Server operators replace flash drives while the machine runs. A technician in the cold aisle must be able to pull a 2.5-inch U.3 NVMe drive from a front bay and seat a new one, with one hand, no tools and no neighbour disturbed. We need the drive's enclosure and the hot-swap carrier round it. The circuit is given: a controller 17 × 17 × 1.4 mm and eight flash packages 18 × 14 × 1.4 mm. It works in dry, filtered room air.

Bay positions are from the seated drive's plug end, centre line and base.

| Item | Target or limit |
|---|---|
| Volume | 200,000 a year |
| Drive | SFF-8201: 69.85 ± 0.25 wide, 15 high and 100.5 long at most; M3 holes, screws 3 deep at most |
| Plug | SFF-8639 |
| Bay grooves | floors 38.3 mm left, 39.7 mm right; from 0.8 below the base to 14.8 above |
| Cage earthing faces | 0.6 below the base and 15.6 above, over 27 mm each side of centre; earth before the plug mates |
| Cage, left wall | window with front edge at 110.4 mm; cage face at 112.4 mm |
| Status light contacts | sprung, 2 mm behind the plug end, 31.5 mm right |
| Stand-out past cage face | 6 mm at most |
| Force along the drive, in or out | 90 N |
| Hand force to seat | 25 N at most, over the last 3.5 mm |
| Push-out on opening | 3 mm or more |
| Release | one finger, 3 to 10 N; survives 50 N |
| Pull on the opened grip | 50 N without damage |
| Cooling | 18 W, 1 l/s at 35 °C, 30 Pa at most; case 70 °C at most |
| Mass | 250 g at most |
| Moulded plastic parts of 1 g or more | V-0 |
| Cost without circuit | US$12 |

# The design

Three things pull against each other here: 90 N has to pass through the front, 1 l/s of air has to pass through the same front, and there is little room beside the drive. I start with the room.

**Three millimetres on one side, five on the other**

The drive's flank is 34.9 mm from its centre line, so the grooves leave 3.4 mm on the left and 4.8 mm on the right. A moulded tray would fit, but it would not earth the drive to the front. I choose a U of 1.0 mm stainless steel 304, stamped and folded, which the drive drops into and which four M3 × 4 screws hold. They pass through 1 mm of sheet and enter the drive by just under 3 mm. Outside the steel go two PC-ABS V0 rails, 2.0 mm thick on the left and 3.4 mm on the right. The V-0 rule excludes plain acetal for them, since each weighs more than a gram.

The rails alone would rattle, with about 0.6 mm of total play. The thicker right rail therefore houses two bows of 0.15 mm spring steel, which the groove presses in and which push the unit to the left. I estimate 1.3 to 1.9 N each. Staked pegs hold the rails, so they need no screws.

**Seating with 90 N**

A plain handle would ask the hand for all 90 N, against a limit of 25 N. A lever across the front, hinged on the left, puts a claw into the cage's window. The claw's face reaches 9.2 mm from the hinge and the lever's tip 52.5 mm. Pressed at the tip, the hand gives 90 × 9.2 / (52.5 + 9.2) = 13 N; pressed at the status lens, 42 mm out, it gives 16 N. The cage wall is 7.8 mm from the hinge, so the claw works over √(9.2² − 7.8²) = 4.9 mm, or 4.4 mm once it bites by 0.3 mm.

The lever swings 55°. Its heel then meets the cage's face and backs the drive out. At full swing the heel's corner lies 1.4 mm behind the hinge axis, and the cage's face is 2.1 mm ahead of it: 3.5 mm of push. After that a shoulder on the bezel stops the lever, and it becomes the handle.

That stop sets the material. With 50 N at the tip and the shoulder as close as 4.4 mm to the hinge, the claw is pressed by 50 × 52.5 / 4.4 = 600 N. The claw sits in the lower half of the hinge, so the lower pin seat takes about 440 N. Over a 2 mm pin and 1.9 mm of seat that is 116 MPa, too much for a moulded bezel. Lever and bezel are both die-cast zinc, which yields at about 210 MPa and casts the hub, claw and arbor in one shot. Four pegs cast on the bezel are riveted flush in the chassis, two of them right behind the hinge. The pins are hardened stainless 420.

**Letting go with one finger**

The lever's tip leaves straight outwards, along the line in which a button is pushed. A hook on the button itself would not move sideways off the tip. So the button pushes a small acetal bell crank. Its post is 5.5 mm to the side of the pivot, and 1.8 mm of travel turns it by 17.5°, which lifts the hook 1.5 mm off a barb that it overlaps by 1.0 mm. One torsion spring design serves both lever and catch: about 11 N·mm with the lever shut, 5 N·mm with it open. The button's own spring gives about 2 N at rest and 4.4 N pressed. With the catch's share of about 2 N the finger feels 4 to 7 N. A hard push ends with two legs of the button on the front wall, not on the catch.

**Air through the same face**

18 W into 1 l/s warms the air by 18 / (1.2 × 1005 × 0.001) = 15 K. The chassis front has 14 vents, 4.8 mm wide and 4 or 5 mm high, together 3 cm². A lever of its full 13.8 mm height throughout would shut the bezel's mouth, which is about 11 mm high, so its middle narrows to 7.2 mm and air passes above and below it.

For the case I weigh an extruded profile against a die casting. The extrusion makes cheap long fins, but every lug and board boss would then be machined or added. At this volume the casting brings them for nothing, and its fins can be short. There are 18 across in 7 rows, 10 mm long, 1 mm thick at the tip and 6.9 mm high; each row starts fresh in the air. Zinc would cast finer, but roof and fins take about 20 cm³, so it would add some 80 g and break the mass limit. Case and cover are aluminium A380, drilled, tapped and painted.

Pads 1.5 mm thick fill the 1.2 mm between chips and roof, a squeeze of 20%. Six M2 screws clamp the board between bosses, so the castings set that gap. Four of them lie under the label plate, which sits on lowered fins with air beneath.

**Earth first**

A shield of 0.1 mm spring steel 301 is clamped between bezel and chassis. It has 14 fingers above and 14 below, which reach 1.1 mm beyond the drive's height. The cage presses most of them by about 0.5 mm. They touch when the unit is still at least 6.3 mm from home, and the plug's tongue is only 4.8 mm long. The shield also covers the ends of both pins.

**Bought parts and assembly**

I buy the plug, chips, screws, flat cable and its socket. The cable runs from four lands at the rear tab, under the right rail, to a small LED board behind the lens.

The drive is built upwards: cover, service plug, soldered board, pads, case, screws, label plate. The bezel takes button, catch, lever and light board. Laid face down, it then receives the button spring, shield and chassis and is riveted. Cable, contact board, bows and rails follow. Last the drive is lowered in and screwed.

**Check against the brief**

- Drive size: width met, 69.9 with paint. Height, 14.9 before paint, and length, 100.45 with the plug, leave only 0.1 and 0.05 mm. Whether paint and casting tolerances fit in that isn't shown; they have to be added up, and the case made smaller if they don't. Holes and plug follow their standards, and the screws enter 2.95 mm.
- Grooves: met; 0.3 mm free at the right rail, 0.2 mm or more above and below. The light's lands are at the given place.
- Earth before mating: met through the upper and lower fingers. The single finger at the right side ends 0.6 mm short of the groove's floor, so I don't count on it.
- Stand-out: met, 4.8 mm at the button.
- 90 N along the drive: to be tested. The chassis' near corner, cut by slots and the claw's window, is the weak point; I estimate that it gives at about 180 N.
- Seating: met, 13 to 16 N over 4.4 mm, if the hand presses between the lens and the tip.
- Push-out: 3.5 mm by geometry. The heel bites less than 1 mm of the cage's edge, so it has to be tried in the bay.
- Release: met by calculation, 4 to 7 N. Under 50 N the legs see 2.1 MPa.
- 50 N on the open lever: to be tested. The lever's thinnest section, beside the hub, reaches about 170 MPa, some four fifths of yield.
- Case temperature: missed by calculation at 30 Pa, and to be tested once the air's way is wider. Some 160 cm² on the fins' long sides at 65 W/m²K adds 17 K, so 35 + 15 + 17 = 67 °C at 1 l/s, which leaves little. But 30 Pa drives only about √(30 / 71) = 0.65 l/s through the present slots and upper vents; the air then warms by 23 K and the case reaches 75 °C or more.
- Pressure: missed by calculation. The slots above and below the lever open only about 1.1 cm², so 1 l/s runs through them at 9 m/s, and its dynamic pressure alone is about 50 Pa. Only the upper seven vents, 1.7 cm², face the fins; the lower seven open 1.2 mm before the drive's end. Through the upper ones alone 1 l/s would run at 6 m/s and take another 21 Pa. Before release the lever's waist must become narrower than 7.2 mm and the way through the vents wider, until slots, vents and fins together take less than 30 Pa. That costs lever and chassis strength, so they must then pass the pressure test, the 50 N pull and the 90 N along the drive. The model still has the 7.2 mm waist and the vents described above.
- Mass: estimated at 195 g, to be weighed.
- V-0: met; both rails are PC-ABS V0, and the plug's body is LCP, which is V-0 by nature.
- Cost: not costed, so the US$12 is still unproven; parts and assembly have to be priced. Casting instead of machining, staked and riveted pegs, and one torsion spring for two places serve it.

Two more points stay open. Roof and board bend under the pads, so the flash may keep only half its squeeze. The cover has no props under the second flash row; it must get them, and the squeeze be worked out again, before release. And the main board so far has its power and management copper; the PCIe, flash and DRAM lines are still to be laid out.

design.py (build123d, millimetres) builds the pieces and their assembly, and ends with product, the parts list, where each made piece names the folder of its shop programs. Its other words: bodies: what moves as one, the first standing still; joins: how the copies of a body hold; joints: a tree, each at 0 in the pose drawn; after: joints that move first; holds_by: the pair that keeps a setting, or hand, or load; flexible: thin and springy; stops: copies that meet at the end of a range; followers: pushed along until they touch; springs: their two ends; order: each copy with the way it comes from, and how far; show: about six seconds of the product at work; stands: false if it is held, hung or bolted down; mounted: what a wall, door or bench holds; part_of: the larger machine; in_place: wound, tied or threaded where it sits; yearly: how many are made in a year; spec: the ratings, loads, sizes and flows of such a product; turn: leaves its place by turning; tools: tool points with their payload. Part 1 of 2:

FILE: design.py
"""2.5 inch U.3 NVMe drive in a hot-swap carrier.

Datum of case, cover, chassis, rails, bezel and shield: the middle of the drive's lower edge at the plug end.
+x runs to the lever; the near side (-y) has the hinge, the far side the button.
"""
from math import cos, radians, sin, tan

from build123d import *


# Drive outline and mounting holes: SFF-8201
DRIVE_L, DRIVE_W, DRIVE_H, DRIVE_R = 100.2, 69.85, 15, 3
SIDE, MID = DRIVE_W / 2, DRIVE_H / 2
MOUNT_X, MOUNT_Y, MOUNT_Z = (14, 90.6), 30.86, 3
SIDE_THREAD, BASE_THREAD = (3, 2.5, 4.3, 5.1, 3.5), (3, 2.5, 4.6, 5.4, 3.5)  # size, tap drill, thread depth, drill depth, lead-in
LIFT = 1.1  # the lower fingers stand out under the drive

# Finned case and cover
ROOF, FIN_T, FIN_L, FIN_DRAFT, FIN_TIP, FIN_ROOT = 8, 1, 10, 3, 0.3, 0.5
FIN_TOP = DRIVE_H - 0.1  # the standard's height is a maximum: fins and labels leave room for coat and glue
FIN_Y = [(k - 8.5) * 4.04 for k in range(18)]
FIN_X = [DRIVE_L / 2 + (k - 3) * 15 for k in range(7)]
POST_L, POST_W, POST_Y = 2, 5.2, (-24.2, 0, 24.2)
LUG_W, LUG_GAP = 5, 0.15
PLATE_X, PLATE_L, PLATE_W, PLATE_T, PLATE_Z = FIN_X[4], 35.4, 54.6, 0.5, 14
LABEL_PLATE, LABEL_T = (PLATE_L, PLATE_W, 3, PLATE_T), 0.1
RATING_LABEL, SECURITY_LABEL, CODE_LABEL = (30.5, 52, 2), (11.6, 32.4, 1), (7, 7, 1)  # length, width, corner
RECESS, PORT_X, PORT_L, PORT_W = 0.25, 94.3, 6.3, 10.2
SEAM, WALL, FLOOR = 6.7, 1.2, 1.3
NECK_L, NECK_W, PORT_SEAT, PORT_TOP = 3.8, 7.4, 0.7, 1.7
SCREW_X, SCREW_SEAT = (27.6, 52.8, 78.8), 4.4  # one pair beside the controller, deep between the fins; two under the label plate
SCREWS = [(x, y) for x in SCREW_X for y in (-16.16, 16.16)]
BOSS_D, SPIGOT_D, SPIGOT_TOP, SCREW_CLEAR = 6.6, 3.8, 6.3, 2.4
CASE_THREAD = (2, 1.6, 4, 4.7, 2.2)
RESTS, REST_D = [(11, -25), (11, 25)], 3  # they pinch the board behind the plug
PROPS = [(15.5, 0), (32, 0), (40.2, -15), (40.2, 15)]  # they carry the board against the pads' pressure

# Plug: SFF-8639, placed by SFF-8223
PLUG_Y, PLUG_Z, PLUG_W, PLUG_L, TONGUE_W, TONGUE_T, TONGUE_L = 4.8, 3.5, 45.2, 7, 33.4, 1.23, 4.8
KEY_Y, KEY_W, KEY_H = -5.08, 5.1, 2.4  # the key stands out under the tongue; its height includes the tongue
POSTS_APART, CHANNELS_APART = 37.2, 41.13  # the channels take the receptacle's blind-mate guides
LOWER_PINS = {f"P{k + 1}": (k - 1.5) * 1.27 for k in range(15)} | {f"S{k + 1}": (k - 12.5) * 1.27 for k in range(7)}
KEY_PINS = {f"E{k + 1}": KEY_Y + (k - 2.5) * 0.8 for k in range(6)}
UPPER_NAMES = [f"{row}{k}" for row, first, last in (("E", 7, 16), ("S", 8, 28), ("E", 17, 25)) for k in range(first, last + 1)]
UPPER_PINS = {name: (k - 19.5) * 0.8 for k, name in enumerate(UPPER_NAMES)}
EARTH_PINS = "P5 P6 P12 S1 S4 S7 S8 S11 S14 S16 S19 S22 S25 S28 E9 E12 E15 E19 E22".split()
LONG_PINS, LONG_X, SHORT_X, CONTACT_T = EARTH_PINS + ["P3", "P4", "P7", "P10", "P13"], 0.4, 0.9, 0.2  # earth and pre-charge make first
TAIL_L, ANCHOR_Y = 2, 21.7

# Main board and what cools it
BOARD_T, BOARD_END, BOARD_W = 1.2, 98.2, 65.8
BOARD_Z, BOARD_TOP = PLUG_Z - BOARD_T / 2, PLUG_Z + BOARD_T / 2
CONTROLLER, CONTROLLER_AT = (17, 17, 1.4), (21.5, 0)
FLASH, FLASH_X, FLASH_Y = (18, 14, 1.4), (40.2, 65.8), (-22.5, -7.5, 7.5, 22.5)
CONTROLLER_PAD, FLASH_PAD = (16, 16, 1, 1.5), (17, 58, 1, 1.5)  # length, width, corner, thickness before a squeeze of 20%

# Chassis
SHEET, BEND_R, CORNER = 1, 1, 2.7
INSIDE, BULKHEAD = SIDE + 0.05, 101.4  # the coated drive slips in between the walls
SKIN = INSIDE + SHEET
NOSE, NOSE_L, LEAD_L = 0.8, 5, 2.5  # rails and walls ramp down to the plug end
WALL_START, WALL_H, RISE_X, FRONT_LOW, FRONT_TOP = 1, (11.2, 12.6), (90.5, 93.5), 1.2, 13.8  # near and far wall
FLANGE_Y, FLANGE_END, FLANGE_HOLES, FLANGE_HOLE_D = 28.3, 100, [(68.8, 31.3), (88.8, 31.3)], 3
TAB_X, TAB_W, TAB_TOP, TAB_NECK, TAB_NOTCH = -0.2, 5.4, 14.8, 2.9, 4
MOUNT_CLEAR, CLAW_Y, CLAW_Z = 3.4, -28.8, (3, 7.8)  # window for the claw
SLOT_X, SLOT_Z, SLOT_H = 94.6, (4.4, 7.3, 10.2), 1.3
VENT_W, VENT_Y, VENT_ROWS = 4.8, [-21.2 + 6 * k for k in range(7)], ((4.4, 4), (10.1, 5))  # rows: middle and height; the upper faces the fins
VENTS = [(y, z, height) for y in VENT_Y for z, height in VENT_ROWS]
PEG_D, RIVET_D, PEG_PLAY, SINK = 2, 2.4, 0.2, 0.5  # pegs of the rails and of the bezel, set flush in countersinks
RIVETS = [(-28.5, 10.9), (-26.2, 4.1), (20, 4.1), (20, 10.9)]  # the near pair stands right behind the hinge

# Rails and side springs
NEAR_T, NEAR_LOW, NEAR_H, FAR_T, FAR_LOW, FAR_H, RAIL_TOP, NOTCH_W = 2, 1.2, 11, 3.4, -0.6, 12.6, 14.4, 6.4
TONGUE_X, TONGUE_Z, TONGUE_RELIEF = (69, 83.5), (3.5, 9), 0.8
PRONG_GROOVES = ((8, 18.5), (4.2, 8.5))  # height and length
BOW_X, BOW_Z, BOW_W, BOW_T, BOW_R, BOW_ANGLE = (35.8, 70.5), 5.6, 3, 0.15, 14, 55
BOW_L = 2 * (BOW_R + 1.2 + BOW_T) * sin(radians(BOW_ANGLE))
BOW_END, BOW_PEG, FOOT, FOOT_SLIDE = 1.5, 1.9, 1.5, 3.2  # a bow's tail rocks on a peg at its plug end; its foot slides forward
TUNNEL, BOW_LIP = 1.6, 1.9  # the window's rear lip presses 0.2 into the bow, so that it doesn't rattle
BOW_STEPS = [(BOW_END + BOW_PEG, BOW_ANGLE, 1.2), (0, -2 * BOW_ANGLE, BOW_R), (0, BOW_ANGLE, 1.2), (FOOT, 0, 0)]
BOW_PEGS = [x - BOW_L / 2 - BOW_PEG for x in BOW_X]
NEAR_PEGS, FAR_PEGS = [(22, 5.5), (58, 5.5), (87, 7.5)], [(x, BOW_Z) for x in (6, *BOW_PEGS, 95.5)]

# EMI shield; steps are (straight, turn, inner radius)
FOIL, FOIL_R, SHIELD_Y, STRAP_X = 0.1, 0.4, 1.5, (105.7, 112.2)  # the fingers' curls stay within the drive's height
FINGERS = [(SHIELD_Y + (k - 5.5) * 5.15, 3.2) for k in range(12)] + [(SHIELD_Y + y, 2.9) for y in (-32.1, 32.1)]
SHIELD_W, PANEL_X, PANEL_H = 67.1, BULKHEAD + SHEET, 12.2
FINGER_STEPS = [(PANEL_H / 2, -90, FOIL_R), (10, 171, FOIL_R), (6.9, 26, FOIL_R), (3.5, 45, FOIL_R), (0.6, 0, 0)]
SIDE_STEPS, SIDE_FINGER_W = [(0.6, -90, 0.9), (2, 168, 0.9), (2.8, 38, 0.9), (1.5, 0, 0)], 9
RIB_L, RIB_W, RIB_H, RIB_AT = 4.6, 0.6, 0.1, 3.8

# Bezel, lever and button
BACK, LIP, FRONT = PANEL_X + FOIL, 113.9, 116.6
BEZEL_H, SLEEVE_H, ROOM_H = 14.2, 13, 10.8
EARS_H, EAR_Y, PAD_X, PAD_Y = 8.5, -25.3, 109.4, 6  # the room is lower at both pins, whose seats are 2 deep
SLEEVE_Y, BLOCK_Y, BLOCK_X = (-32.2, 35.5), (22.3, 38.3), 106.6
HINGE, KNUCKLE_R, SWING = (110.3, -30.5), 4.3, 55
LEVER_H, WAIST_H, HUB_H, HUB_R = 13.8, 7.2, 4.2, 3.2
PANEL_Y, PANEL, PANEL_DEPTH = 0.4, (7.6, 9.6, 0.6), 0.3  # recess in the lever's face
STOP_ROOT, STOP_NOSE = [Vector(HINGE) + Vector(-HUB_R, -reach).rotate(Axis.Z, -SWING) for reach in (5.9, 4.4)]
LENS_Y, LENS_D = 11.7, 9.4
BUTTON_Y, BUTTON_W, BUTTON_H, BUTTON_PROUD = 29.7, 9.2, 10.2, 0.6
WEB, PIN_D, PIN_L, PIN_SEAT, LEVER_BORE = 104.6, 2, 12.8, 1.98, 2.03
PIN_LEAD, BORE_LEAD, LENS_T, PIPE_D, PIPE_END = 0.15, 2.5, 1.2, 6.6, 108.6
WIRE, COIL_R, COILS, COIL_PITCH, LEG, FIXED_LEG, PRELOAD = 0.5, 2.2, 6.5, 0.55, 6.5, 4.5, 100  # torsion springs
COIL_OUT, ARBOR_D = COIL_R + WIRE / 2, 3.7  # lever and catch each carry their spring on an arbor
PIVOT, POST_R, PRESS = (WEB + COIL_OUT, 19.8), 0.8, 1.8  # bell-crank catch
POST, HOOK_X, BARB_H, CATCH_FOOT = (COIL_OUT + POST_R, 5.5), 4.95, 3.3, 0.6
SPRING_Y, SPRING_D, SPRING_WIRE, BUTTON_WALL = 30.4, 4, 0.45, 1.25
SPRING_L = FRONT + BUTTON_PROUD - 1.9 - BACK

# Status light
SMALL_BOARD_T, CONTACT_BOARD = 0.8, (6.4, 12.4)
LIGHT_BOARD, LIGHT_X, SOCKET, SOCKET_DEPTH = (9, 10), 106.6, (3, 4.4, 3.9), 3  # air passes behind the board
CABLE_W, CABLE_T, CABLE_PITCH, CABLE_Y, CABLE_Z = 2.5, 0.2, 0.5, 14.2, 9.6  # it reaches its socket through a vent
CABLE_X, CABLE_END, CABLE_WINDOW = BULKHEAD - CABLE_T / 2, 32.8, 3.3
CABLE_WAYS = ("+3V3", "SDA", "SCL", "GND")  # from below
CONTACT_AT = (FLANGE_Y + CONTACT_BOARD[0] / 2, TAB_TOP - CONTACT_BOARD[1] / 2)

LOW = (Align.CENTER, Align.CENTER, Align.MIN)
FROM_X = (Align.MIN, Align.CENTER, Align.CENTER)


def span(u0, u1, v0, v1, mode=Mode.ADD):
    """A rectangle in the current sketch, by its limits."""
    with Locations(((u0 + u1) / 2, (v0 + v1) / 2)):
        Rectangle(u1 - u0, v1 - v0, mode=mode)


def band(start, heading, thickness, steps):
    """The section of a bent strip, from the steps of its centre line."""
    with BuildSketch() as section:
        with BuildLine():
            at, way = Vector(start), Vector(1, 0).rotate(Axis.Z, heading)
            for straight, turn, radius in steps:
                if straight:
                    at = Line(at, at + way * straight) @ 1
                if turn:
                    at = JernArc(at, way, radius + thickness / 2, turn) @ 1
                    way = way.rotate(Axis.Z, turn)
        trace(line_width=thickness)
    return section.sketch


def tapped_hole(size, drill, thread, depth, lead):
    """The room of a blind tapped hole, down from its mouth."""
    with BuildPart() as hole:
        with BuildSketch(Plane.XZ):
            Polygon((0, 0.2), (lead / 2 + 0.2, 0.2), (size / 2, (size - lead) / 2), (size / 2, -thread), (drill / 2, -thread), (drill / 2, -depth),
                    (0, -depth - 0.3 * drill), align=None)
        revolve(axis=Axis.Z)
    return hole.part


def make_flat(length, width, corner, thickness=LABEL_T):
    """Labels, thermal pads and the label plate."""
    with BuildPart() as flat:
        with BuildSketch():
            RectangleRounded(length, width, corner)
        extrude(amount=thickness)
    return flat.part


# ---------------------------------------------------------------- drive

def fin(length, width):
    """A drafted fin with a rounded tip and a filleted root, by the size of its tip."""
    with BuildPart() as one:
        with Locations((0, 0, ROOF)):
            Box(length, width, FIN_TOP - ROOF, align=LOW)  # upright edges left square
        draft(one.faces().filter_by(Plane.XY, reverse=True), Plane.XY.offset(FIN_TOP), FIN_DRAFT)
        fillet(one.edges().group_by(Axis.Z)[-1], FIN_TIP)
        with Locations((0, 0, ROOF - 1)):
            Box(length + 4, width + 4, 1, align=LOW)
        roof = one.faces().filter_by(Plane.XY).sort_by(Axis.Z)[1]
        fillet(roof.inner_wires()[0].edges(), FIN_ROOT)
        split(bisect_by=Plane.XY.offset(ROOF))
    return one.part


def lugs(gap, out):
    """The plan of the four mounting lugs, grown by a gap and run out past the sides."""
    with BuildSketch() as plan:
        with Locations(*[(x, side * MOUNT_Y) for x in MOUNT_X for side in (-1, 1)]):
            Circle(LUG_W / 2 + gap)
        reach = SIDE + out - MOUNT_Y
        with Locations(*[(x, side * (MOUNT_Y + reach / 2)) for x in MOUNT_X for side in (-1, 1)]):
            Rectangle(LUG_W + 2 * gap, reach)
    return plan.sketch


def fin_field(envelope):
    """All fins and posts: trimmed at the case's rim, lowered under the label plate, cut short at the screws."""
    post_x = (FIN_X[3] - (FIN_L - POST_L) / 2, FIN_X[5] + (FIN_L - POST_L) / 2)
    long, stub, post = fin(FIN_L, FIN_T), fin(POST_L, FIN_T), fin(POST_L, POST_W)
    seat = Pos(PLATE_X, 0, PLATE_Z) * make_flat(PLATE_L + 0.5, PLATE_W + 0.4, 0.2, 1)
    heads = [Pos(u, v, ROOF) * Cone(SCREW_SEAT / 2, SCREW_SEAT / 2 + 0.05, 1, align=LOW) for u, v in SCREWS[:2]]
    fins = [Pos(x, y) * post for x in post_x for y in POST_Y]
    for x in FIN_X:
        for y in FIN_Y:
            if any(abs(x - u) < FIN_L / 2 and abs(y - v) < 3 for u, v in SCREWS):
                fins.append(Pos(post_x[x > PLATE_X], y) * stub)
            elif x in FIN_X[1:3] and any(abs(y - v) < 3 for _, v in SCREWS):
                fins.append(Pos(x, y) * long - heads)
            elif x in FIN_X[3:6] and abs(y) < PLATE_W / 2:
                fins.append(Pos(x, y) * long - seat)
            elif x in (FIN_X[0], FIN_X[-1]) or y in (FIN_Y[0], FIN_Y[-1]):
                fins.append(Pos(x, y) * long & envelope)
            else:
                fins.append(Pos(x, y) * long)
    return fins


def make_case(machined=True):
    with BuildPart() as case:
        with BuildSketch(Plane.XY.offset(SEAM)) as outline:
            with Locations((DRIVE_L / 2, 0)):
                RectangleRounded(DRIVE_L, DRIVE_W, DRIVE_R)
        extrude(amount=ROOF - SEAM)
        with BuildSketch(Plane.XY.offset(SEAM)):
            add(lugs(0, 0))
        extrude(amount=-SEAM, taper=1)
        chamfer([e for e in case.edges().group_by(Axis.Z)[0] if abs(e.center().Y) > SIDE - 1], 0.6)
        with Locations(*[(x, y, BOARD_TOP) for x, y in SCREWS]):  # bosses that clamp the board
            Cone(BOSS_D / 2 - 0.1, BOSS_D / 2, SEAM - BOARD_TOP, align=LOW)
            Cone(SPIGOT_D / 2 + 0.3, SPIGOT_D / 2 + 0.1, SEAM - BOARD_TOP, align=LOW, mode=Mode.SUBTRACT)
        with Locations(*[(x, y, BOARD_TOP) for x, y in RESTS]):
            Cone(REST_D / 2 - 0.1, REST_D / 2, SEAM - BOARD_TOP, align=LOW)
        if machined:
            with Locations(*[(x, y, SEAM) for x, y in SCREWS]):
                Cylinder(SCREW_CLEAR / 2, ROOF - SEAM, align=LOW, mode=Mode.SUBTRACT)
            with Locations(*[Location((x, side * MOUNT_Y, 0), (180, 0, 0)) for x in MOUNT_X for side in (-1, 1)]):
                add(tapped_hole(*BASE_THREAD), mode=Mode.SUBTRACT)
            with Locations(*[Location((x, side * SIDE, MOUNT_Z), (-90 * side, 0, 0)) for x in MOUNT_X for side in (-1, 1)]):
                add(tapped_hole(*SIDE_THREAD), mode=Mode.SUBTRACT)
    return case.solid().fuse(*fin_field(extrude(outline.sketch, DRIVE_H - SEAM, taper=1)))


def cover_room():
    with BuildPart() as room:
        with BuildSketch(Plane.XY.offset(SEAM)):
            with Locations((DRIVE_L / 2, 0)):
                RectangleRounded(DRIVE_L - 2 * WALL, DRIVE_W - 2 * WALL, DRIVE_R - WALL)
        extrude(amount=FLOOR - SEAM, taper=3)
        fillet(room.edges().group_by(Axis.Z)[0], 0.8)
    return room.part


def make_cover(machined=True):
    with BuildPart() as cover:
        with BuildSketch(Plane.XY.offset(SEAM)):
            with Locations((DRIVE_L / 2, 0)):
                RectangleRounded(DRIVE_L, DRIVE_W, DRIVE_R)
        extrude(amount=-SEAM, taper=2)
        fillet(cover.edges().group_by(Axis.Z)[0], 0.8)
        add(cover_room(), mode=Mode.SUBTRACT)
        with BuildSketch():  # notches for the lugs and the plug
            add(lugs(LUG_GAP + 0.15, 2))
            with Locations((0, PLUG_Y)):
                RectangleRounded(2 * PLUG_L + 0.6, PLUG_W + 0.8, 0.8)
        extrude(amount=SEAM, taper=1.5, mode=Mode.SUBTRACT)
        with BuildSketch():  # label recess, and the step round the plug
            with Locations((42, 0)):
                RectangleRounded(50.6, 55.4, 1.5)
            with Locations((0, PLUG_Y)):
                RectangleRounded(24.2, PLUG_W + 4, 5)
        extrude(amount=RECESS, mode=Mode.SUBTRACT)
        with Locations((PORT_X, 0, FLOOR)):  # service port
            Box(PORT_L + 1.2, PORT_W + 2, PORT_TOP - FLOOR, align=LOW)
        with Locations((PORT_X, 0, 0)):
            add(make_flat(PORT_L + 0.2, PORT_W + 0.2, 0.6, PORT_SEAT), mode=Mode.SUBTRACT)
            Box(NECK_L, NECK_W, PORT_TOP, align=LOW, mode=Mode.SUBTRACT)
        with Locations(*[(x, y, FLOOR) for x, y in SCREWS]):  # bosses, with spigots that locate the board
            Cone(BOSS_D / 2, BOSS_D / 2 - 0.1, BOARD_Z - FLOOR, align=LOW)
            Cone(SPIGOT_D / 2 + 0.05, SPIGOT_D / 2 - 0.1, SPIGOT_TOP - FLOOR, align=LOW)
        with Locations(*[(x, y, FLOOR) for x, y in RESTS + PROPS]):
            Cone(REST_D / 2, REST_D / 2 - 0.1, BOARD_Z - FLOOR, align=LOW)
        if machined:
            with Locations(*[(x, y, SPIGOT_TOP) for x, y in SCREWS]):
                add(tapped_hole(*CASE_THREAD), mode=Mode.SUBTRACT)
    return cover.part


def make_service_plug():
    with BuildPart() as plug:
        add(make_flat(PORT_L, PORT_W, 0.5, PORT_SEAT))
        with GridLocations(0, PORT_W, 1, 2):  # pry notches
            Box(3.6, 1, PORT_SEAT, align=LOW, mode=Mode.SUBTRACT)
        with BuildSketch(Plane.XZ):  # neck and barbs
            neck = NECK_L / 2
            Polygon((0, PORT_SEAT), (neck, PORT_SEAT), (neck, PORT_TOP), (neck + 0.35, PORT_TOP), (neck + 0.35, PORT_TOP + 0.3), (neck - 0.2, PORT_TOP + 0.8), (0, PORT_TOP + 0.8), align=None)
            mirror(about=Plane.YZ)
        extrude(amount=NECK_W / 2 - 0.05, both=True)
    return plug.part


def make_main_board():
    with BuildPart() as board:
        with BuildSketch() as outline:
            span(PLUG_L, BOARD_END, -BOARD_W / 2, BOARD_W / 2)
            fillet(outline.vertices(), 1.5)
            add(lugs(0.5, 0), mode=Mode.SUBTRACT)
            with Locations(*SCREWS):
                Circle(SPIGOT_D / 2 + 0.1, mode=Mode.SUBTRACT)
        extrude(amount=BOARD_T)
    return board.part


def make_chip(size):
    with BuildPart() as chip:
        Box(*size, align=LOW)
    return chip.part


def make_plug_contacts():
    """68 contacts, flush with their faces: 22 under the tongue, 6 on the key, 40 over the tongue; their tails lie astride the board's edge."""
    tail, end = BOARD_T / 2, PLUG_L + TAIL_L
    with BuildPart() as contacts:
        for pins, width, face, side in ((LOWER_PINS, 0.85, TONGUE_T / 2, -1), (KEY_PINS, 0.5, KEY_H - TONGUE_T / 2, -1), (UPPER_PINS, 0.5, TONGUE_T / 2, 1)):
            with BuildSketch(mode=Mode.PRIVATE) as profile:
                inner = [(0, face - CONTACT_T), (TONGUE_L + 0.4, face - CONTACT_T), (PLUG_L - 0.4, tail), (end, tail)]
                Polygon(*[(x, side * z) for x, z in inner], *[(x, side * (z + CONTACT_T)) for x, z in reversed(inner)], align=None)
            blade = extrude(Plane.XZ * profile.sketch, width / 2, both=True, mode=Mode.PRIVATE)
            long, short = [split(blade, Plane.YZ.offset(x), mode=Mode.PRIVATE) for x in (LONG_X, SHORT_X)]
            add([Pos(0, y) * (long if name in LONG_PINS else short) for name, y in pins.items()])
    return contacts.part


def make_plug_anchors():
    """Two blades in the guide posts, forked over the board's edge."""
    with BuildPart() as anchors:
        with BuildSketch(*[Plane.XZ.offset(side * ANCHOR_Y) for side in (-1, 1)]):
            span(1, 5.2, -3, 0)
            span(1, PLUG_L + TAIL_L, -1.5, 1.5)
            span(PLUG_L, PLUG_L + TAIL_L, -BOARD_T / 2, BOARD_T / 2, Mode.SUBTRACT)
        extrude(amount=0.2, both=True)
    return anchors.part

def make_plug_body():
    with BuildPart() as body:
        with Locations((TONGUE_L, 0, 0)):
            Box(PLUG_L - TONGUE_L, PLUG_W, 6, align=FROM_X)
        with BuildSketch(Plane.XY.offset(-3)):  # guide posts with lead-ins
            post = POSTS_APART / 2
            Polygon((-0.25, post + 0.6), (0.35, post), (TONGUE_L, post), (TONGUE_L, PLUG_W / 2), (0.25, PLUG_W / 2), (-0.25, PLUG_W / 2 - 0.5), align=None)
            mirror(about=Plane.XZ)
        extrude(amount=6)
        for flare, depth, taper in ((0, TONGUE_L + 0.25, 0), (0.7, 0.7, 45)):  # guide channels, and their funnels
            with BuildSketch(Plane.YZ.offset(-0.25)):
                with Locations((0, (TONGUE_T - KEY_H) / 2)):
                    RectangleRounded(CHANNELS_APART + 2 * flare, KEY_H + 2 * flare, 0.5 + flare)
            extrude(amount=depth, taper=taper, mode=Mode.SUBTRACT)
        for y, width, height in ((0, TONGUE_W, TONGUE_T), (KEY_Y, KEY_W, KEY_H)):  # tongue and key, with lead-ins
            with BuildPart() as blade:
                with Locations((0, y, (TONGUE_T - height) / 2)):
                    Box(TONGUE_L, width, height, align=FROM_X)
                chamfer(blade.edges().group_by(Axis.X)[0], 0.3)
        add([make_plug_contacts(), make_plug_anchors()], mode=Mode.SUBTRACT)
    return body.part


def make_case_screw():
    """ISO 7045 M2x5."""
    with BuildPart() as screw:
        Cylinder(2, 1.6, align=LOW)
        fillet(screw.edges().sort_by(Axis.Z)[-1], 0.8)
        with Locations((0, 0, -5)):
            Cylinder(1, 5, align=LOW)
        with BuildSketch(Plane.XY.offset(1.6)):
            Rectangle(2.1, 0.5)
            Rectangle(0.5, 2.1)
        extrude(amount=-1, mode=Mode.SUBTRACT)
    return screw.part


def make_mounting_screw():
    """M3x4, wafer head, six-lobe T10; it enters the drive by the 3 that SFF-8201 allows."""
    with BuildPart() as screw:
        Cylinder(2.7, 1.3, align=LOW)
        chamfer(screw.edges().sort_by(Axis.Z)[-1], 0.25)
        with Locations((0, 0, -4)):
            Cylinder(1.5, 4, align=LOW)
        with BuildSketch(Plane.XY.offset(1.3)):
            Circle(1.4)
            with PolarLocations(1.55, 6):
                Circle(0.55, mode=Mode.SUBTRACT)
        extrude(amount=-1.1, mode=Mode.SUBTRACT)
    return screw.part


# ---------------------------------------------------------------- carrier

FLAT_45, FLAT_90 = BEND_R * tan(radians(22.5)), BEND_R  # what a bend takes off each inner face
CHASSIS_STEPS = [(BULKHEAD - CORNER - FLAT_45 - WALL_START, 45, BEND_R), (CORNER * 2 ** 0.5 - 2 * FLAT_45, 45, BEND_R),
                 (2 * INSIDE - CORNER - FLAT_45 - FLAT_90, 90, BEND_R), (BULKHEAD - FLAT_90 - WALL_START, 0, 0)]
SLOT_END, NOTCH_START = 0.4, 1.8  # along the slanted corner
STEP_X = 94.6  # the near wall's lower edge steps up here


def make_chassis():
    def across_corner(along):
        """The two ends of a line square to the slanted corner."""
        at = Vector(BULKHEAD - CORNER, -INSIDE) + Vector(1, 1).normalized() * (FLAT_45 + along)
        return at + Vector(1.5, -1.5), at + Vector(-1.5, 1.5)

    with BuildPart() as chassis:
        with BuildSketch():
            add(band((WALL_START, -INSIDE - SHEET / 2), 0, SHEET, CHASSIS_STEPS))
        extrude(amount=FRONT_TOP)
        for height, reach in zip(WALL_H, (SKIN, -SKIN)):  # the walls are lower than the front
            with BuildSketch(Plane.XZ):
                Polygon((0, height - 2 * NOSE), (WALL_START, height - 2 * NOSE), (WALL_START + NOSE_L, height), (RISE_X[0], height), (RISE_X[1], FRONT_TOP),
                        (0, FRONT_TOP), align=None)
            extrude(amount=reach, mode=Mode.SUBTRACT)
        with BuildSketch():  # the front clears the lower fingers
            span(STEP_X, LIP, -SKIN, 0)
            span(FLANGE_END, LIP, 0, SKIN)
        extrude(amount=FRONT_LOW, mode=Mode.SUBTRACT)
        with Locations((WALL_START, INSIDE, BEND_R / 2)):
            Box(DRIVE_L, 2 * SHEET, BEND_R, align=FROM_X, mode=Mode.SUBTRACT)
        with BuildSketch(Plane.YZ.offset(WALL_START)):  # flange under the drive
            add(band((INSIDE + SHEET / 2, BEND_R), -90, SHEET, [(0, -90, BEND_R), (INSIDE - BEND_R - FLANGE_Y, 0, 0)]))
        extrude(amount=FLANGE_END - WALL_START)
        with BuildSketch(Plane.XZ.offset(-FLANGE_Y)):  # rear tab
            add(band((WALL_START, -SHEET / 2), 180, SHEET, [(WALL_START - TAB_X - BEND_R, -90, BEND_R), (TAB_TOP - BEND_R, 0, 0)]))
        extrude(amount=-TAB_W)
        with BuildSketch(Plane.YZ.offset(TAB_X)):  # the cable's end lies in a notch, sheltered by the contact board
            span(FLANGE_Y + TAB_NECK, INSIDE, CABLE_Z - TAB_NOTCH / 2, CABLE_Z + TAB_NOTCH / 2)
        extrude(amount=-SHEET, mode=Mode.SUBTRACT)
        with Locations(*FLANGE_HOLES):
            Hole(FLANGE_HOLE_D / 2, SHEET)
        with BuildSketch(Plane.XZ):
            with Locations(*[(x, MOUNT_Z) for x in MOUNT_X]):
                Circle(MOUNT_CLEAR / 2)
        extrude(amount=SKIN, both=True, mode=Mode.SUBTRACT)
        for side, pegs in ((-1, NEAR_PEGS), (1, FAR_PEGS)):
            with Locations(*[Location((x, side * INSIDE, z), (90 * side, 0, 0)) for x, z in pegs]):
                CounterSinkHole((PEG_D + PEG_PLAY) / 2, (PEG_D + PEG_PLAY) / 2 + SINK, SHEET, 90)
        with Locations(*[Location((BULKHEAD, y, z), (0, -90, 0)) for y, z in RIVETS]):
            CounterSinkHole((RIVET_D + PEG_PLAY) / 2, (RIVET_D + PEG_PLAY) / 2 + SINK, SHEET, 90)
        add(front_openings(), mode=Mode.SUBTRACT)
        with BuildSketch(Plane.XY.offset(CLAW_Z[0])):  # window for the claw
            Polygon(*across_corner(NOTCH_START), (BULKHEAD - 1, CLAW_Y), (BULKHEAD + 2, CLAW_Y), align=None)
        extrude(amount=CLAW_Z[1] - CLAW_Z[0], dir=(0, 0, 1), mode=Mode.SUBTRACT)
        with BuildSketch(*[Plane.XY.offset(z) for z in SLOT_Z]):  # slots through the near corner
            Polygon(*across_corner(SLOT_END), (SLOT_X, -INSIDE + 1), (SLOT_X, -SKIN - 1), align=None)
        extrude(amount=SLOT_H / 2, both=True, mode=Mode.SUBTRACT)
        with Locations((BULKHEAD - 1.5, INSIDE, CABLE_Z)):  # the cable comes in through the far corner
            Box(4, 3, CABLE_WINDOW, align=FROM_X, mode=Mode.SUBTRACT)
    return chassis.part


def front_openings():
    """Vents and rivet holes, through the chassis and the shield's panel."""
    with BuildPart() as openings:
        with BuildSketch(Plane.YZ.offset(BULKHEAD)):
            for y, z, height in VENTS:
                with Locations((y, z)):
                    RectangleRounded(VENT_W, height, 0.5)
            with Locations(*RIVETS):
                Circle((RIVET_D + PEG_PLAY) / 2)
        extrude(amount=BACK - BULKHEAD)
    return openings.part


def make_peg(diameter, grip, staked):
    """A peg along +z through the chassis; staked, it fills the countersink."""
    hole = (diameter + PEG_PLAY) / 2
    head = SINK * (hole ** 2 + hole * SINK + SINK ** 2 / 3) / (diameter / 2) ** 2  # the length of peg that makes the head
    with BuildPart() as peg:
        Cylinder(diameter / 2, grip - SINK + (0 if staked else head), align=LOW)
        if staked:
            with Locations((0, 0, grip - SINK)):
                Cone(hole, hole + SINK, SINK, align=LOW)
    return peg.part


def rail_outline(rear, bottom, height, fork, end, low, high):
    """A rail's side view: a tapered nose, a low hump on top, notches for the screws, and a forked front end."""
    with BuildSketch() as outline:
        with BuildLine():
            Polyline((65, height), (rear + NOSE_L, height), (rear, height - NOSE), (rear, bottom + NOSE), (rear + LEAD_L, bottom), (end, bottom),
                     (end, low), (fork, low), (fork, high), (end, high), (end, RAIL_TOP), (95, RAIL_TOP), (91, height), (87, height))
            SagittaArc((65, height), (87, height), 0.7)
        make_face()
        with Locations(*[(x, 0) for x in MOUNT_X]):
            SlotCenterToCenter(2 * MOUNT_Z, NOTCH_W, rotation=90, mode=Mode.SUBTRACT)
    return outline.sketch


def tongue_relief():
    """The near rail's spring tongue stands off the chassis."""
    with BuildPart() as relief:
        with BuildSketch(Plane.XZ.offset(SKIN)):
            span(TONGUE_X[0], TONGUE_X[1] + 1, TONGUE_Z[0] - 1, TONGUE_Z[1] + 1)
        extrude(amount=TONGUE_RELIEF)
    return relief.part


def make_near_rail(staked=True):
    inner, outer = Plane.XZ.offset(SKIN), Plane.XZ.offset(SKIN + NEAR_T)
    fork, end, low, high = 101, 104.7, 2.8, 12
    with BuildPart() as rail:
        with BuildSketch(inner):
            add(rail_outline(0, NEAR_LOW, NEAR_H, fork, end, low, high))
        extrude(amount=NEAR_T, taper=1)
        with BuildSketch(inner):  # bridges over and under the claw
            span(BULKHEAD - CORNER, end, high, RAIL_TOP)
            span(BULKHEAD - CORNER, end, NEAR_LOW, low)
        extrude(amount=-3.3, taper=1)
        with BuildSketch():  # they follow the chassis' corner; front and nose narrow
            Polygon((98, -SKIN), (BULKHEAD - CORNER + 0.5, -SKIN), (BULKHEAD + 1.6, -SKIN + 4), (98, -SKIN + 4), align=None)
            Polygon((95, -SKIN - NEAR_T), (end, -SKIN - NEAR_T), (end, -SKIN - 0.8), align=None)
            Polygon((0, -SKIN - NEAR_T), (LEAD_L, -SKIN - NEAR_T), (0, -SKIN - NEAR_T + NOSE), align=None)
        extrude(amount=DRIVE_H, both=True, mode=Mode.SUBTRACT)
        with BuildSketch(outer):  # window, and the slot round the spring tongue
            span(TONGUE_X[0], TONGUE_X[1] + 1, TONGUE_Z[0] - 1, TONGUE_Z[1] + 1)
            span(*TONGUE_X, *TONGUE_Z, Mode.SUBTRACT)
            span(95.8, fork - 1.1, low + 0.6, high)
        extrude(amount=-NEAR_T, mode=Mode.SUBTRACT)
        add(tongue_relief(), mode=Mode.SUBTRACT)
        with BuildSketch(outer):  # the tongue's pad
            with Locations((TONGUE_X[1] - 6, sum(TONGUE_Z) / 2)):
                Circle(2.6)
        extrude(amount=0.25, taper=45)
        for z, reach in PRONG_GROOVES:  # grooves at the rear, cut through at the tip
            for length, depth in ((reach, NEAR_T / 2), (LEAD_L, NEAR_T)):
                with BuildSketch(outer):
                    with Locations((0, z)):
                        SlotOverall(2 * length, 2)
                extrude(amount=-depth, mode=Mode.SUBTRACT)
        with Locations(*[Location((x, -SKIN, z), (-90, 0, 0)) for x, z in NEAR_PEGS]):
            add(make_peg(PEG_D, SHEET, staked))
    return rail.part


def far_rail_rooms():
    """Windows for the bows; tunnels for their tails and feet, coring and the cable's channel."""
    inner, groove = Plane.XZ.offset(-SKIN), (BOW_Z - BOW_W / 2 - 0.2, BOW_Z + BOW_W / 2 + 0.2)
    with BuildPart() as rooms:
        with BuildSketch(inner):
            for x in BOW_X:
                span(x - BOW_L / 2 + BOW_LIP, x + BOW_L / 2 + 0.3, *groove)
        extrude(amount=-FAR_T, taper=1)
        with BuildSketch(inner):
            for peg, x in zip(BOW_PEGS, BOW_X):
                span(peg - BOW_END - 0.4, x + BOW_L / 2 + FOOT + FOOT_SLIDE, *groove)
            for start, end in ((NOSE_L - 1, MOUNT_X[0] - 4.6), (MOUNT_X[0] + 4.6, MOUNT_X[1] - 4.6), (MOUNT_X[1] + 4.6, 99)):
                span(start, end, FAR_LOW + 1.4, BOW_Z - BOW_W / 2 - 1.5)
            span(-2, BULKHEAD, CABLE_Z - CABLE_W / 2 - 0.1, CABLE_Z + CABLE_W / 2 + 0.1)
        extrude(amount=-TUNNEL, taper=1)
    return rooms.part


def make_far_rail(staked=True):
    rear, fork, end, gap = -1, 100.2, BLOCK_X - 0.2, SIDE_FINGER_W / 2 + 0.3
    with BuildPart() as rail:
        with BuildSketch(Plane.XZ.offset(-SKIN)):
            add(rail_outline(rear, FAR_LOW, FAR_H, fork, end, MID - gap, MID + gap))
        extrude(amount=-FAR_T, taper=1)
        with BuildSketch():  # the front steps in to the bezel's side, and the nose narrows
            Polygon((fork - 1.5, SKIN + FAR_T), (fork, BLOCK_Y[1] - 0.3), (end, BLOCK_Y[1] - 0.3), (end, SKIN + FAR_T), align=None)
            Polygon((rear, SKIN + FAR_T), (rear, SKIN + FAR_T - NOSE), (rear + LEAD_L, SKIN + FAR_T), align=None)
        extrude(amount=DRIVE_H, both=True, mode=Mode.SUBTRACT)
        add(far_rail_rooms(), mode=Mode.SUBTRACT)
        with Locations(*[Location((x, SKIN, z), (90, 0, 0)) for x, z in FAR_PEGS]):
            add(make_peg(PEG_D, SHEET, staked))
            Cylinder(PEG_D / 2, TUNNEL, align=(Align.CENTER, Align.CENTER, Align.MAX))
    return rail.part


def make_side_spring():
    """One bow, about its peg: the bay's mouth pulls it flat."""
    with BuildPart() as spring:
        with BuildSketch():
            add(band((-BOW_END, BOW_T / 2), 0, BOW_T, BOW_STEPS))
        extrude(amount=BOW_W / 2, both=True)
        with Locations(Plane.XZ):
            Hole((PEG_D + PEG_PLAY) / 2, BOW_T)
    return spring.part


def make_shield():
    with BuildPart() as finger:  # unit of the upper row, from the middle of the panel
        with BuildSketch(Plane.XZ):
            add(band((PANEL_X + FOIL / 2, MID), 90, FOIL, FINGER_STEPS))
        extrude(amount=SHIELD_W, both=True)
        with BuildSketch(Plane.XY.offset(MID)):
            for y, width in FINGERS:
                span(DRIVE_L, LIP, y - width / 2, y + width / 2)
        extrude(amount=DRIVE_H, mode=Mode.INTERSECT)
        with Locations((STRAP_X[0], SHIELD_Y, MID + (SLEEVE_H + FOIL) / 2)):
            Box(STRAP_X[1] - STRAP_X[0], SHIELD_W, FOIL, align=FROM_X)
    slope = radians(180 - FINGER_STEPS[1][1])
    way, up = Vector(-cos(slope), 0, sin(slope)), Vector(sin(slope), 0, cos(slope))
    curl = Vector(BACK + FOIL_R + FINGER_STEPS[1][0], 0, MID + SLEEVE_H / 2 + FOIL + FOIL_R)
    with BuildPart() as shield:
        add(finger.part)
        mirror(about=Plane.XY.offset(MID))
        with Locations((PANEL_X, SHIELD_Y, MID)):
            Box(FOIL, SHIELD_W, PANEL_H, align=FROM_X)
        with BuildSketch(Plane.XY.offset(MID)):
            add(band((PANEL_X + FOIL / 2, SHIELD_Y + SHIELD_W / 2), 90, FOIL, SIDE_STEPS))
        extrude(amount=SIDE_FINGER_W / 2, both=True)
        for height, mode in ((FOIL_R + FOIL, Mode.ADD), (FOIL_R, Mode.SUBTRACT)):  # ribs of the upper fingers
            with BuildSketch(Plane(curl + way * RIB_AT + up * height, x_dir=(0, 1, 0), z_dir=up)):
                with Locations(*[(y, 0) for y, _ in FINGERS[:12]]):
                    RectangleRounded(RIB_W + 2 * RIB_H, RIB_L + 2 * RIB_H, 0.25 + RIB_H)
            extrude(amount=RIB_H, taper=45, mode=mode)
        add(front_openings(), mode=Mode.SUBTRACT)
        with BuildSketch(Plane.YZ.offset(PANEL_X)):  # room for the claw
            span(-SKIN, CLAW_Y, *CLAW_Z)
        extrude(amount=FOIL, mode=Mode.SUBTRACT)
    return shield.part


def bezel_sleeve():
    """The drafted bar under the shield that the sleeve and the hinge's knuckles are cut from."""
    with BuildPart() as sleeve:
        with BuildSketch(Plane.YZ.offset(LIP + 1)):
            span(-SKIN - 2, SLEEVE_Y[1], MID - SLEEVE_H / 2, MID + SLEEVE_H / 2)
        extrude(amount=BACK - LIP - 1, taper=0.6)
    return sleeve.part


def bezel_mouth():
    """The room behind the lever, open to the front and the near side; ears at the hinge and pads at the catch make it lower."""
    with BuildPart() as mouth:
        for near, far, height, floor in ((-SKIN - 1, BLOCK_Y[0], EARS_H, WEB), (EAR_Y, PAD_Y, ROOM_H, WEB), (EAR_Y, BLOCK_Y[0], ROOM_H, PAD_X)):
            with BuildSketch(Plane.YZ.offset(FRONT)):
                span(near, far, MID - height / 2 - 0.2, MID + height / 2 + 0.2)
            extrude(amount=floor - FRONT, taper=1)
    return mouth.part


def bezel_pockets():
    """Open to the rear: a notch in each knuckle; and the grooves that lead the light board to its ledges."""
    with BuildPart() as pockets:
        with BuildSketch(Plane.YZ.offset(BACK)):
            with Locations(*[(HINGE[1] - 2.9, MID + side * SLEEVE_H / 2) for side in (-1, 1)]):
                Rectangle(1.8, 1.3)
        extrude(amount=HINGE[0] - 2.2 - BACK, taper=1)
        with BuildSketch(Plane.YZ.offset(BACK)):
            with Locations((LENS_Y, MID)):
                Rectangle(LIGHT_BOARD[0] + 0.5, LIGHT_BOARD[1] + 0.5)
        extrude(amount=LIGHT_X + SMALL_BOARD_T - BACK, taper=1)
    return pockets.part


def make_bezel(staked=True, machined=True):
    low, high = MID - EARS_H / 2, MID + EARS_H / 2
    with BuildPart() as bezel:
        add(bezel_sleeve())
        chamfer(bezel.edges().group_by(Axis.X)[0].filter_by(Axis.Y), 0.4)
        with BuildSketch():
            Polygon((BACK, SLEEVE_Y[0] + 0.1), (STRAP_X[0], SLEEVE_Y[0]), (STRAP_X[0] + 0.1, -35.2), (HINGE[0], HINGE[1] - KNUCKLE_R),
                    (LIP, HINGE[1]), (LIP, SKIN), (BACK, SKIN), align=None)
            with Locations(HINGE):
                Circle(KNUCKLE_R)
        extrude(amount=DRIVE_H, mode=Mode.INTERSECT)
        with BuildSketch(Plane.YZ.offset(LIP)):  # button block
            span(*BLOCK_Y, MID - BEZEL_H / 2, MID + BEZEL_H / 2)
        extrude(amount=FRONT - LIP, taper=1)
        face = bezel.faces().sort_by(Axis.X)[-1]
        fillet(face.edges().sort_by(Axis.Y)[-1], 1.3)
        with BuildSketch(Plane.YZ.offset(LIP)):
            span(SLEEVE_Y[1] - 0.2, BLOCK_Y[1], MID - BEZEL_H / 2, MID + BEZEL_H / 2)
        extrude(amount=BLOCK_X - LIP, taper=0.6)
        add([bezel_mouth(), bezel_pockets()], mode=Mode.SUBTRACT)
        with BuildSketch(Plane.YZ.offset(BACK)):  # room for the catch and the button's flanges
            span(BLOCK_Y[0] - 0.3, BLOCK_Y[1] - 1.3, low - 0.1, high + 0.1)
        extrude(amount=LIP - BACK, taper=1, mode=Mode.SUBTRACT)
        for end, taper in ((FRONT, 0), (BACK, -1)):  # the button's window; behind it, four corners guide the button's whole length
            with BuildSketch(Plane.YZ.offset(LIP)):
                with Locations((BUTTON_Y, MID)):
                    RectangleRounded(BUTTON_W + 0.3, BUTTON_H + 0.3, 0.7)
            extrude(amount=end - LIP, taper=taper, mode=Mode.SUBTRACT)
        with BuildSketch(Plane.XY.offset(low - 0.2)):  # shoulder that stops the open lever
            Polygon(STOP_ROOT, STOP_NOSE, STOP_NOSE + Vector(0, 3), (STOP_ROOT.X, STOP_NOSE.Y + 3.1), align=None)
        extrude(amount=CLAW_Z[1] - low + 0.2)
        with BuildSketch(Plane.XY.offset(low - 0.1)):  # room for the claw
            Polygon((BACK, HINGE[1] + 0.5), (BACK, -SKIN), (STOP_NOSE.X, -SKIN), STOP_NOSE, STOP_ROOT, align=None)
        extrude(amount=CLAW_Z[1] - low + 0.1, mode=Mode.SUBTRACT)
        for far, height in ((PAD_Y - 0.3, ROOM_H), (VENT_Y[-1] + VENT_W / 2 + 0.6, EARS_H)):  # way through the web for the air
            with BuildSketch(Plane.YZ.offset(BACK)):
                span(VENT_Y[0] - VENT_W / 2 - 0.4, far, MID - height / 2, MID + height / 2)
            extrude(amount=WEB - BACK, taper=3, mode=Mode.SUBTRACT)
        with BuildSketch(Plane.YZ.offset(WEB)):  # rib that takes the lever spring's leg
            span(HINGE[1] + FIXED_LEG - 1, EAR_Y - 0.2, low - 0.4, high + 0.4)
        extrude(amount=HINGE[0] - COIL_OUT - WEB, taper=2)
        if machined:
            with Locations(HINGE, PIVOT):
                Cylinder(PIN_SEAT / 2, DRIVE_H, align=LOW, mode=Mode.SUBTRACT)
        with Locations(*[Location((BACK, y, z), (0, -90, 0)) for y, z in RIVETS]):
            add(make_peg(RIVET_D, BACK - BULKHEAD, staked))
    return bezel.part


def lever_recess(length):
    """The room of the recess in the lever's face, from its floor outward."""
    with BuildPart() as recess:
        with BuildSketch(Plane.YZ.offset(FRONT - HINGE[0] - PANEL_DEPTH)):
            with Locations((PANEL_Y, 0)):
                RectangleRounded(*PANEL)
        extrude(amount=length)
    return recess.part

def make_lever(machined=True):
    """About the hinge, at half height."""
    face, back = FRONT - HINGE[0], LIP + 0.05 - HINGE[0]
    tip, lens = BLOCK_Y[0] - 0.3 - HINGE[1], LENS_Y - HINGE[1]
    hook = Vector(PIVOT) - Vector(HINGE) + Vector(HOOK_X, 0)
    with BuildPart() as lever:
        with BuildSketch():  # face, from the flared heel to the stepped tip
            Polygon((3.4, -4.7), (face, -6.1), (face + 0.3, -5.6), (face, -4), (face, tip - 1.9), (face - 1.1, tip - 1.5), (face - 1.1, tip), (back, tip),
                    (back, 0), (2.7, -3.9), align=None)
            Circle(KNUCKLE_R + 0.3, mode=Mode.SUBTRACT)
        extrude(amount=LEVER_H / 2, both=True, taper=1)
        with BuildSketch():  # spine, between the bezel's walls; the spring's leg bears on it
            Polygon((2.8, -3.6), (3.4, -4.4), (5, -4), (5, tip - 3), (1.6, tip - 3), (1.6, LEG + 1.5), (COIL_OUT, LEG + 0.5), (COIL_OUT, 4), (2.8, 3), align=None)
        extrude(amount=HUB_H, both=True, taper=1)
        with BuildPart(mode=Mode.INTERSECT) as front_view:  # narrow waist for the air, bevelled edges
            with BuildSketch(Plane.YZ):
                Polygon((-9, 0), (tip + 3, 0), (tip + 3, LEVER_H / 2), (37, LEVER_H / 2), (33.5, WAIST_H / 2), (8, WAIST_H / 2), (4.5, LEVER_H / 2), (-9, LEVER_H / 2), align=None)
                mirror(about=Plane.XZ)
            extrude(amount=face + 0.3)
            chamfer(front_view.edges().group_by(Axis.X)[-1], 1.4)
        with BuildSketch() as claw:  # claw and hub
            Polygon((-HUB_R, 0.5), (-HUB_R, -6.7), (-5.9, -6.7), (-5.9, -7.5), (-2, -9.5), (-0.3, -9.8), (0.1, -9.3), (0.1, -5.7), (3.8, -4.5), (3.8, 2.8), (-1, 2.8), align=None)
            fillet(claw.vertices().filter_by(lambda v: v.Y < -5), 0.35)
        extrude(amount=-HUB_H, taper=1)
        Cone(ARBOR_D / 2, ARBOR_D / 2 - 0.07, HUB_H, align=LOW)  # arbor, which reaches the upper ear
        with BuildSketch():  # barb that the catch holds
            with Locations(hook):
                Polygon((-2.35, -2.6), (1, -2.6), (1, -0.7), (-0.35, -0.7), (-0.35, 0.5), (-1, 0.5), (-2.35, -0.7), align=None)
        extrude(amount=-BARB_H, taper=1)
        add(lever_recess(PANEL_DEPTH), mode=Mode.SUBTRACT)
        with Locations(Location((face, lens, 0), (0, 90, 0))):
            CounterBoreHole(PIPE_D / 2, LENS_D / 2 + 0.1, LENS_T, face - 1)
        if machined:
            with Locations((0, 0, HUB_H)):
                CounterSinkHole(LEVER_BORE / 2, BORE_LEAD / 2, 2 * HUB_H, 90)
    return lever.part


def make_lens():
    """Face at z = 0, with a ring groove; behind it a tubular light pipe."""
    pipe, end = PIPE_D / 2 - 0.05, PIPE_END - FRONT
    with BuildPart() as lens:
        with BuildSketch(Plane.XZ):
            Polygon((0, 0), (0, -LENS_T), (pipe - 1.3, -LENS_T), (pipe - 1.2, end), (pipe - 0.15, end), (pipe, -LENS_T - 3), (pipe, -LENS_T),
                    (LENS_D / 2, -LENS_T), (LENS_D / 2, -0.2), (LENS_D / 2 - 0.2, 0), (3.1, 0), (2.9, -0.15), (2.7, 0), align=None)
        revolve(axis=Axis.Z)
    return lens.part


def make_catch():
    """Bell crank about its pin, from the underside of its arms: the button pushes the post, and the hook lifts off the lever's barb."""
    arms, top = HUB_H - CATCH_FOOT, 2 * HUB_H - CATCH_FOOT - 0.05
    with BuildPart() as catch:
        with BuildSketch():
            Circle(COIL_R)
            Polygon((0, 0.75), (HOOK_X, 0.75), (HOOK_X, -0.5), (HOOK_X + 0.4, -0.5), (6.65, 1.3), (5.8, 2.25), (3, 2.5), (3.7, 5.2), (2.6, 5.7), (-0.1, 1.5), align=None)
            with Locations(POST):
                Circle(POST_R)
        extrude(amount=arms, taper=0.6)
        with Locations(POST):
            Cone(POST_R, POST_R - 0.08, top - 1.2, align=LOW)
        with Locations((0, 0, -CATCH_FOOT)):  # the foot lifts the arms over the button's lower leg
            Cylinder(ARBOR_D / 2, CATCH_FOOT, align=LOW)
        with Locations((0, 0, arms)):
            Cone(ARBOR_D / 2, ARBOR_D / 2 - 0.05, top - arms, align=LOW)
        with Locations((0, 0, top)):
            CounterSinkHole(PIN_D / 2 + 0.06, BORE_LEAD / 2, 2 * HUB_H, 90)
    return catch.part


SKIRT_END, LEG_END = PIVOT[0] + POST[0] + POST_R - LIP, BACK + PRESS - LIP  # of the button


def button_hollow():
    """Open to the rear; behind the skirt it runs out at both sides and leaves two legs."""
    with BuildPart() as hollow:
        with BuildSketch(Plane.YZ.offset(LEG_END)):
            RectangleRounded(BUTTON_W - 2 * BUTTON_WALL + 0.3, BUTTON_H - 2 * BUTTON_WALL + 0.3, 0.4)
        extrude(amount=BACK + SPRING_L - LIP - LEG_END, taper=0.6)
        with BuildSketch(Plane.YZ.offset(LEG_END)):
            Rectangle(2 * BUTTON_W, BUTTON_H - 2 * BUTTON_WALL + 0.3)
        extrude(amount=SKIRT_END - LEG_END, taper=0.6)
    return hollow.part


def make_button():
    """About the middle of its face's seat: x = 0 where the flanges meet the bezel. Its legs run in the bezel's corners and stop on the shield."""
    with BuildPart() as button:
        for end, taper in ((FRONT + BUTTON_PROUD - LIP, 1), (LEG_END, -1)):
            with BuildSketch(Plane.YZ):
                RectangleRounded(BUTTON_W, BUTTON_H, 0.6)
            extrude(amount=end, taper=taper)
        chamfer(button.edges().group_by(Axis.X)[-1], 0.25)
        with BuildSketch(Plane.YZ):  # flanges
            Rectangle(BUTTON_W + 1.6, EARS_H - 1)
        extrude(amount=SKIRT_END)
        add(button_hollow(), mode=Mode.SUBTRACT)
        with BuildSketch(Plane.YZ.offset(BACK + SPRING_L - LIP)):  # spigot of the spring
            with Locations((SPRING_Y - BUTTON_Y, 0)):
                Circle(SPRING_D / 2 - SPRING_WIRE - 0.15)
        extrude(amount=-6, taper=3)
    return button.part


def make_torsion_spring():
    """Both legs point along +y; the lower one bears on lever or catch, the upper on the bezel."""
    with BuildPart() as spring:
        with BuildLine():
            coil = Helix(COIL_PITCH, COILS * COIL_PITCH, COIL_R, lefthand=True)
        with BuildSketch(Plane(coil @ 0, z_dir=coil % 0)):
            Circle(WIRE / 2)
        sweep(is_frenet=True)
        for end, length in zip(spring.faces().filter_by(GeomType.PLANE).sort_by(Axis.Z), (LEG, FIXED_LEG)):
            extrude(end, length, dir=(0, 1, 0))
    return spring.part


def make_button_spring():
    with BuildPart() as spring:
        Cylinder(SPRING_D / 2, SPRING_L, align=LOW)
        Hole(SPRING_D / 2 - SPRING_WIRE)
    return spring.part


def make_pin():
    with BuildPart() as pin:
        Cylinder(PIN_D / 2, PIN_L, align=LOW)
        chamfer(pin.edges().filter_by(GeomType.CIRCLE), PIN_LEAD)
    return pin.part


def make_light_board():
    return make_flat(*LIGHT_BOARD, 0.5, SMALL_BOARD_T)


def make_socket():
    """Top-entry socket for the flat cable."""
    with BuildPart() as socket:
        Box(*SOCKET, align=LOW)
        with Locations((0, 0, SOCKET[2] - SOCKET_DEPTH)):
            Box(CABLE_T, CABLE_W, SOCKET_DEPTH, align=LOW, mode=Mode.SUBTRACT)
    return socket.part


def make_contact_board():
    return make_flat(*CONTACT_BOARD, 0.5, SMALL_BOARD_T)


def make_cable():
    """From behind the contact board, under the far rail and along the chassis' front wall to the light board's socket."""
    rear, side, front = TAB_X - SHEET + CABLE_T / 2, SKIN + CABLE_T / 2, LIGHT_X - SOCKET[2] + SOCKET_DEPTH
    with BuildPart() as cable:
        with BuildSketch():
            with BuildLine():
                FilletPolyline((rear, CABLE_END), (rear, side - 1.3), (rear + 1.3, side), (CABLE_X, side), (CABLE_X, CABLE_Y), (front, CABLE_Y), radius=0.5)
            trace(line_width=CABLE_T)
        extrude(amount=CABLE_W / 2, both=True)
    return cable.part


DATUM = Pos(0, 0, LIFT)
ALONG_X, BACKWARD = Rot(90, 90, 0), Rot(90, -90, 0)  # a piece's z along +x or -x, its y upward
COIL_Z = MID + 0.3
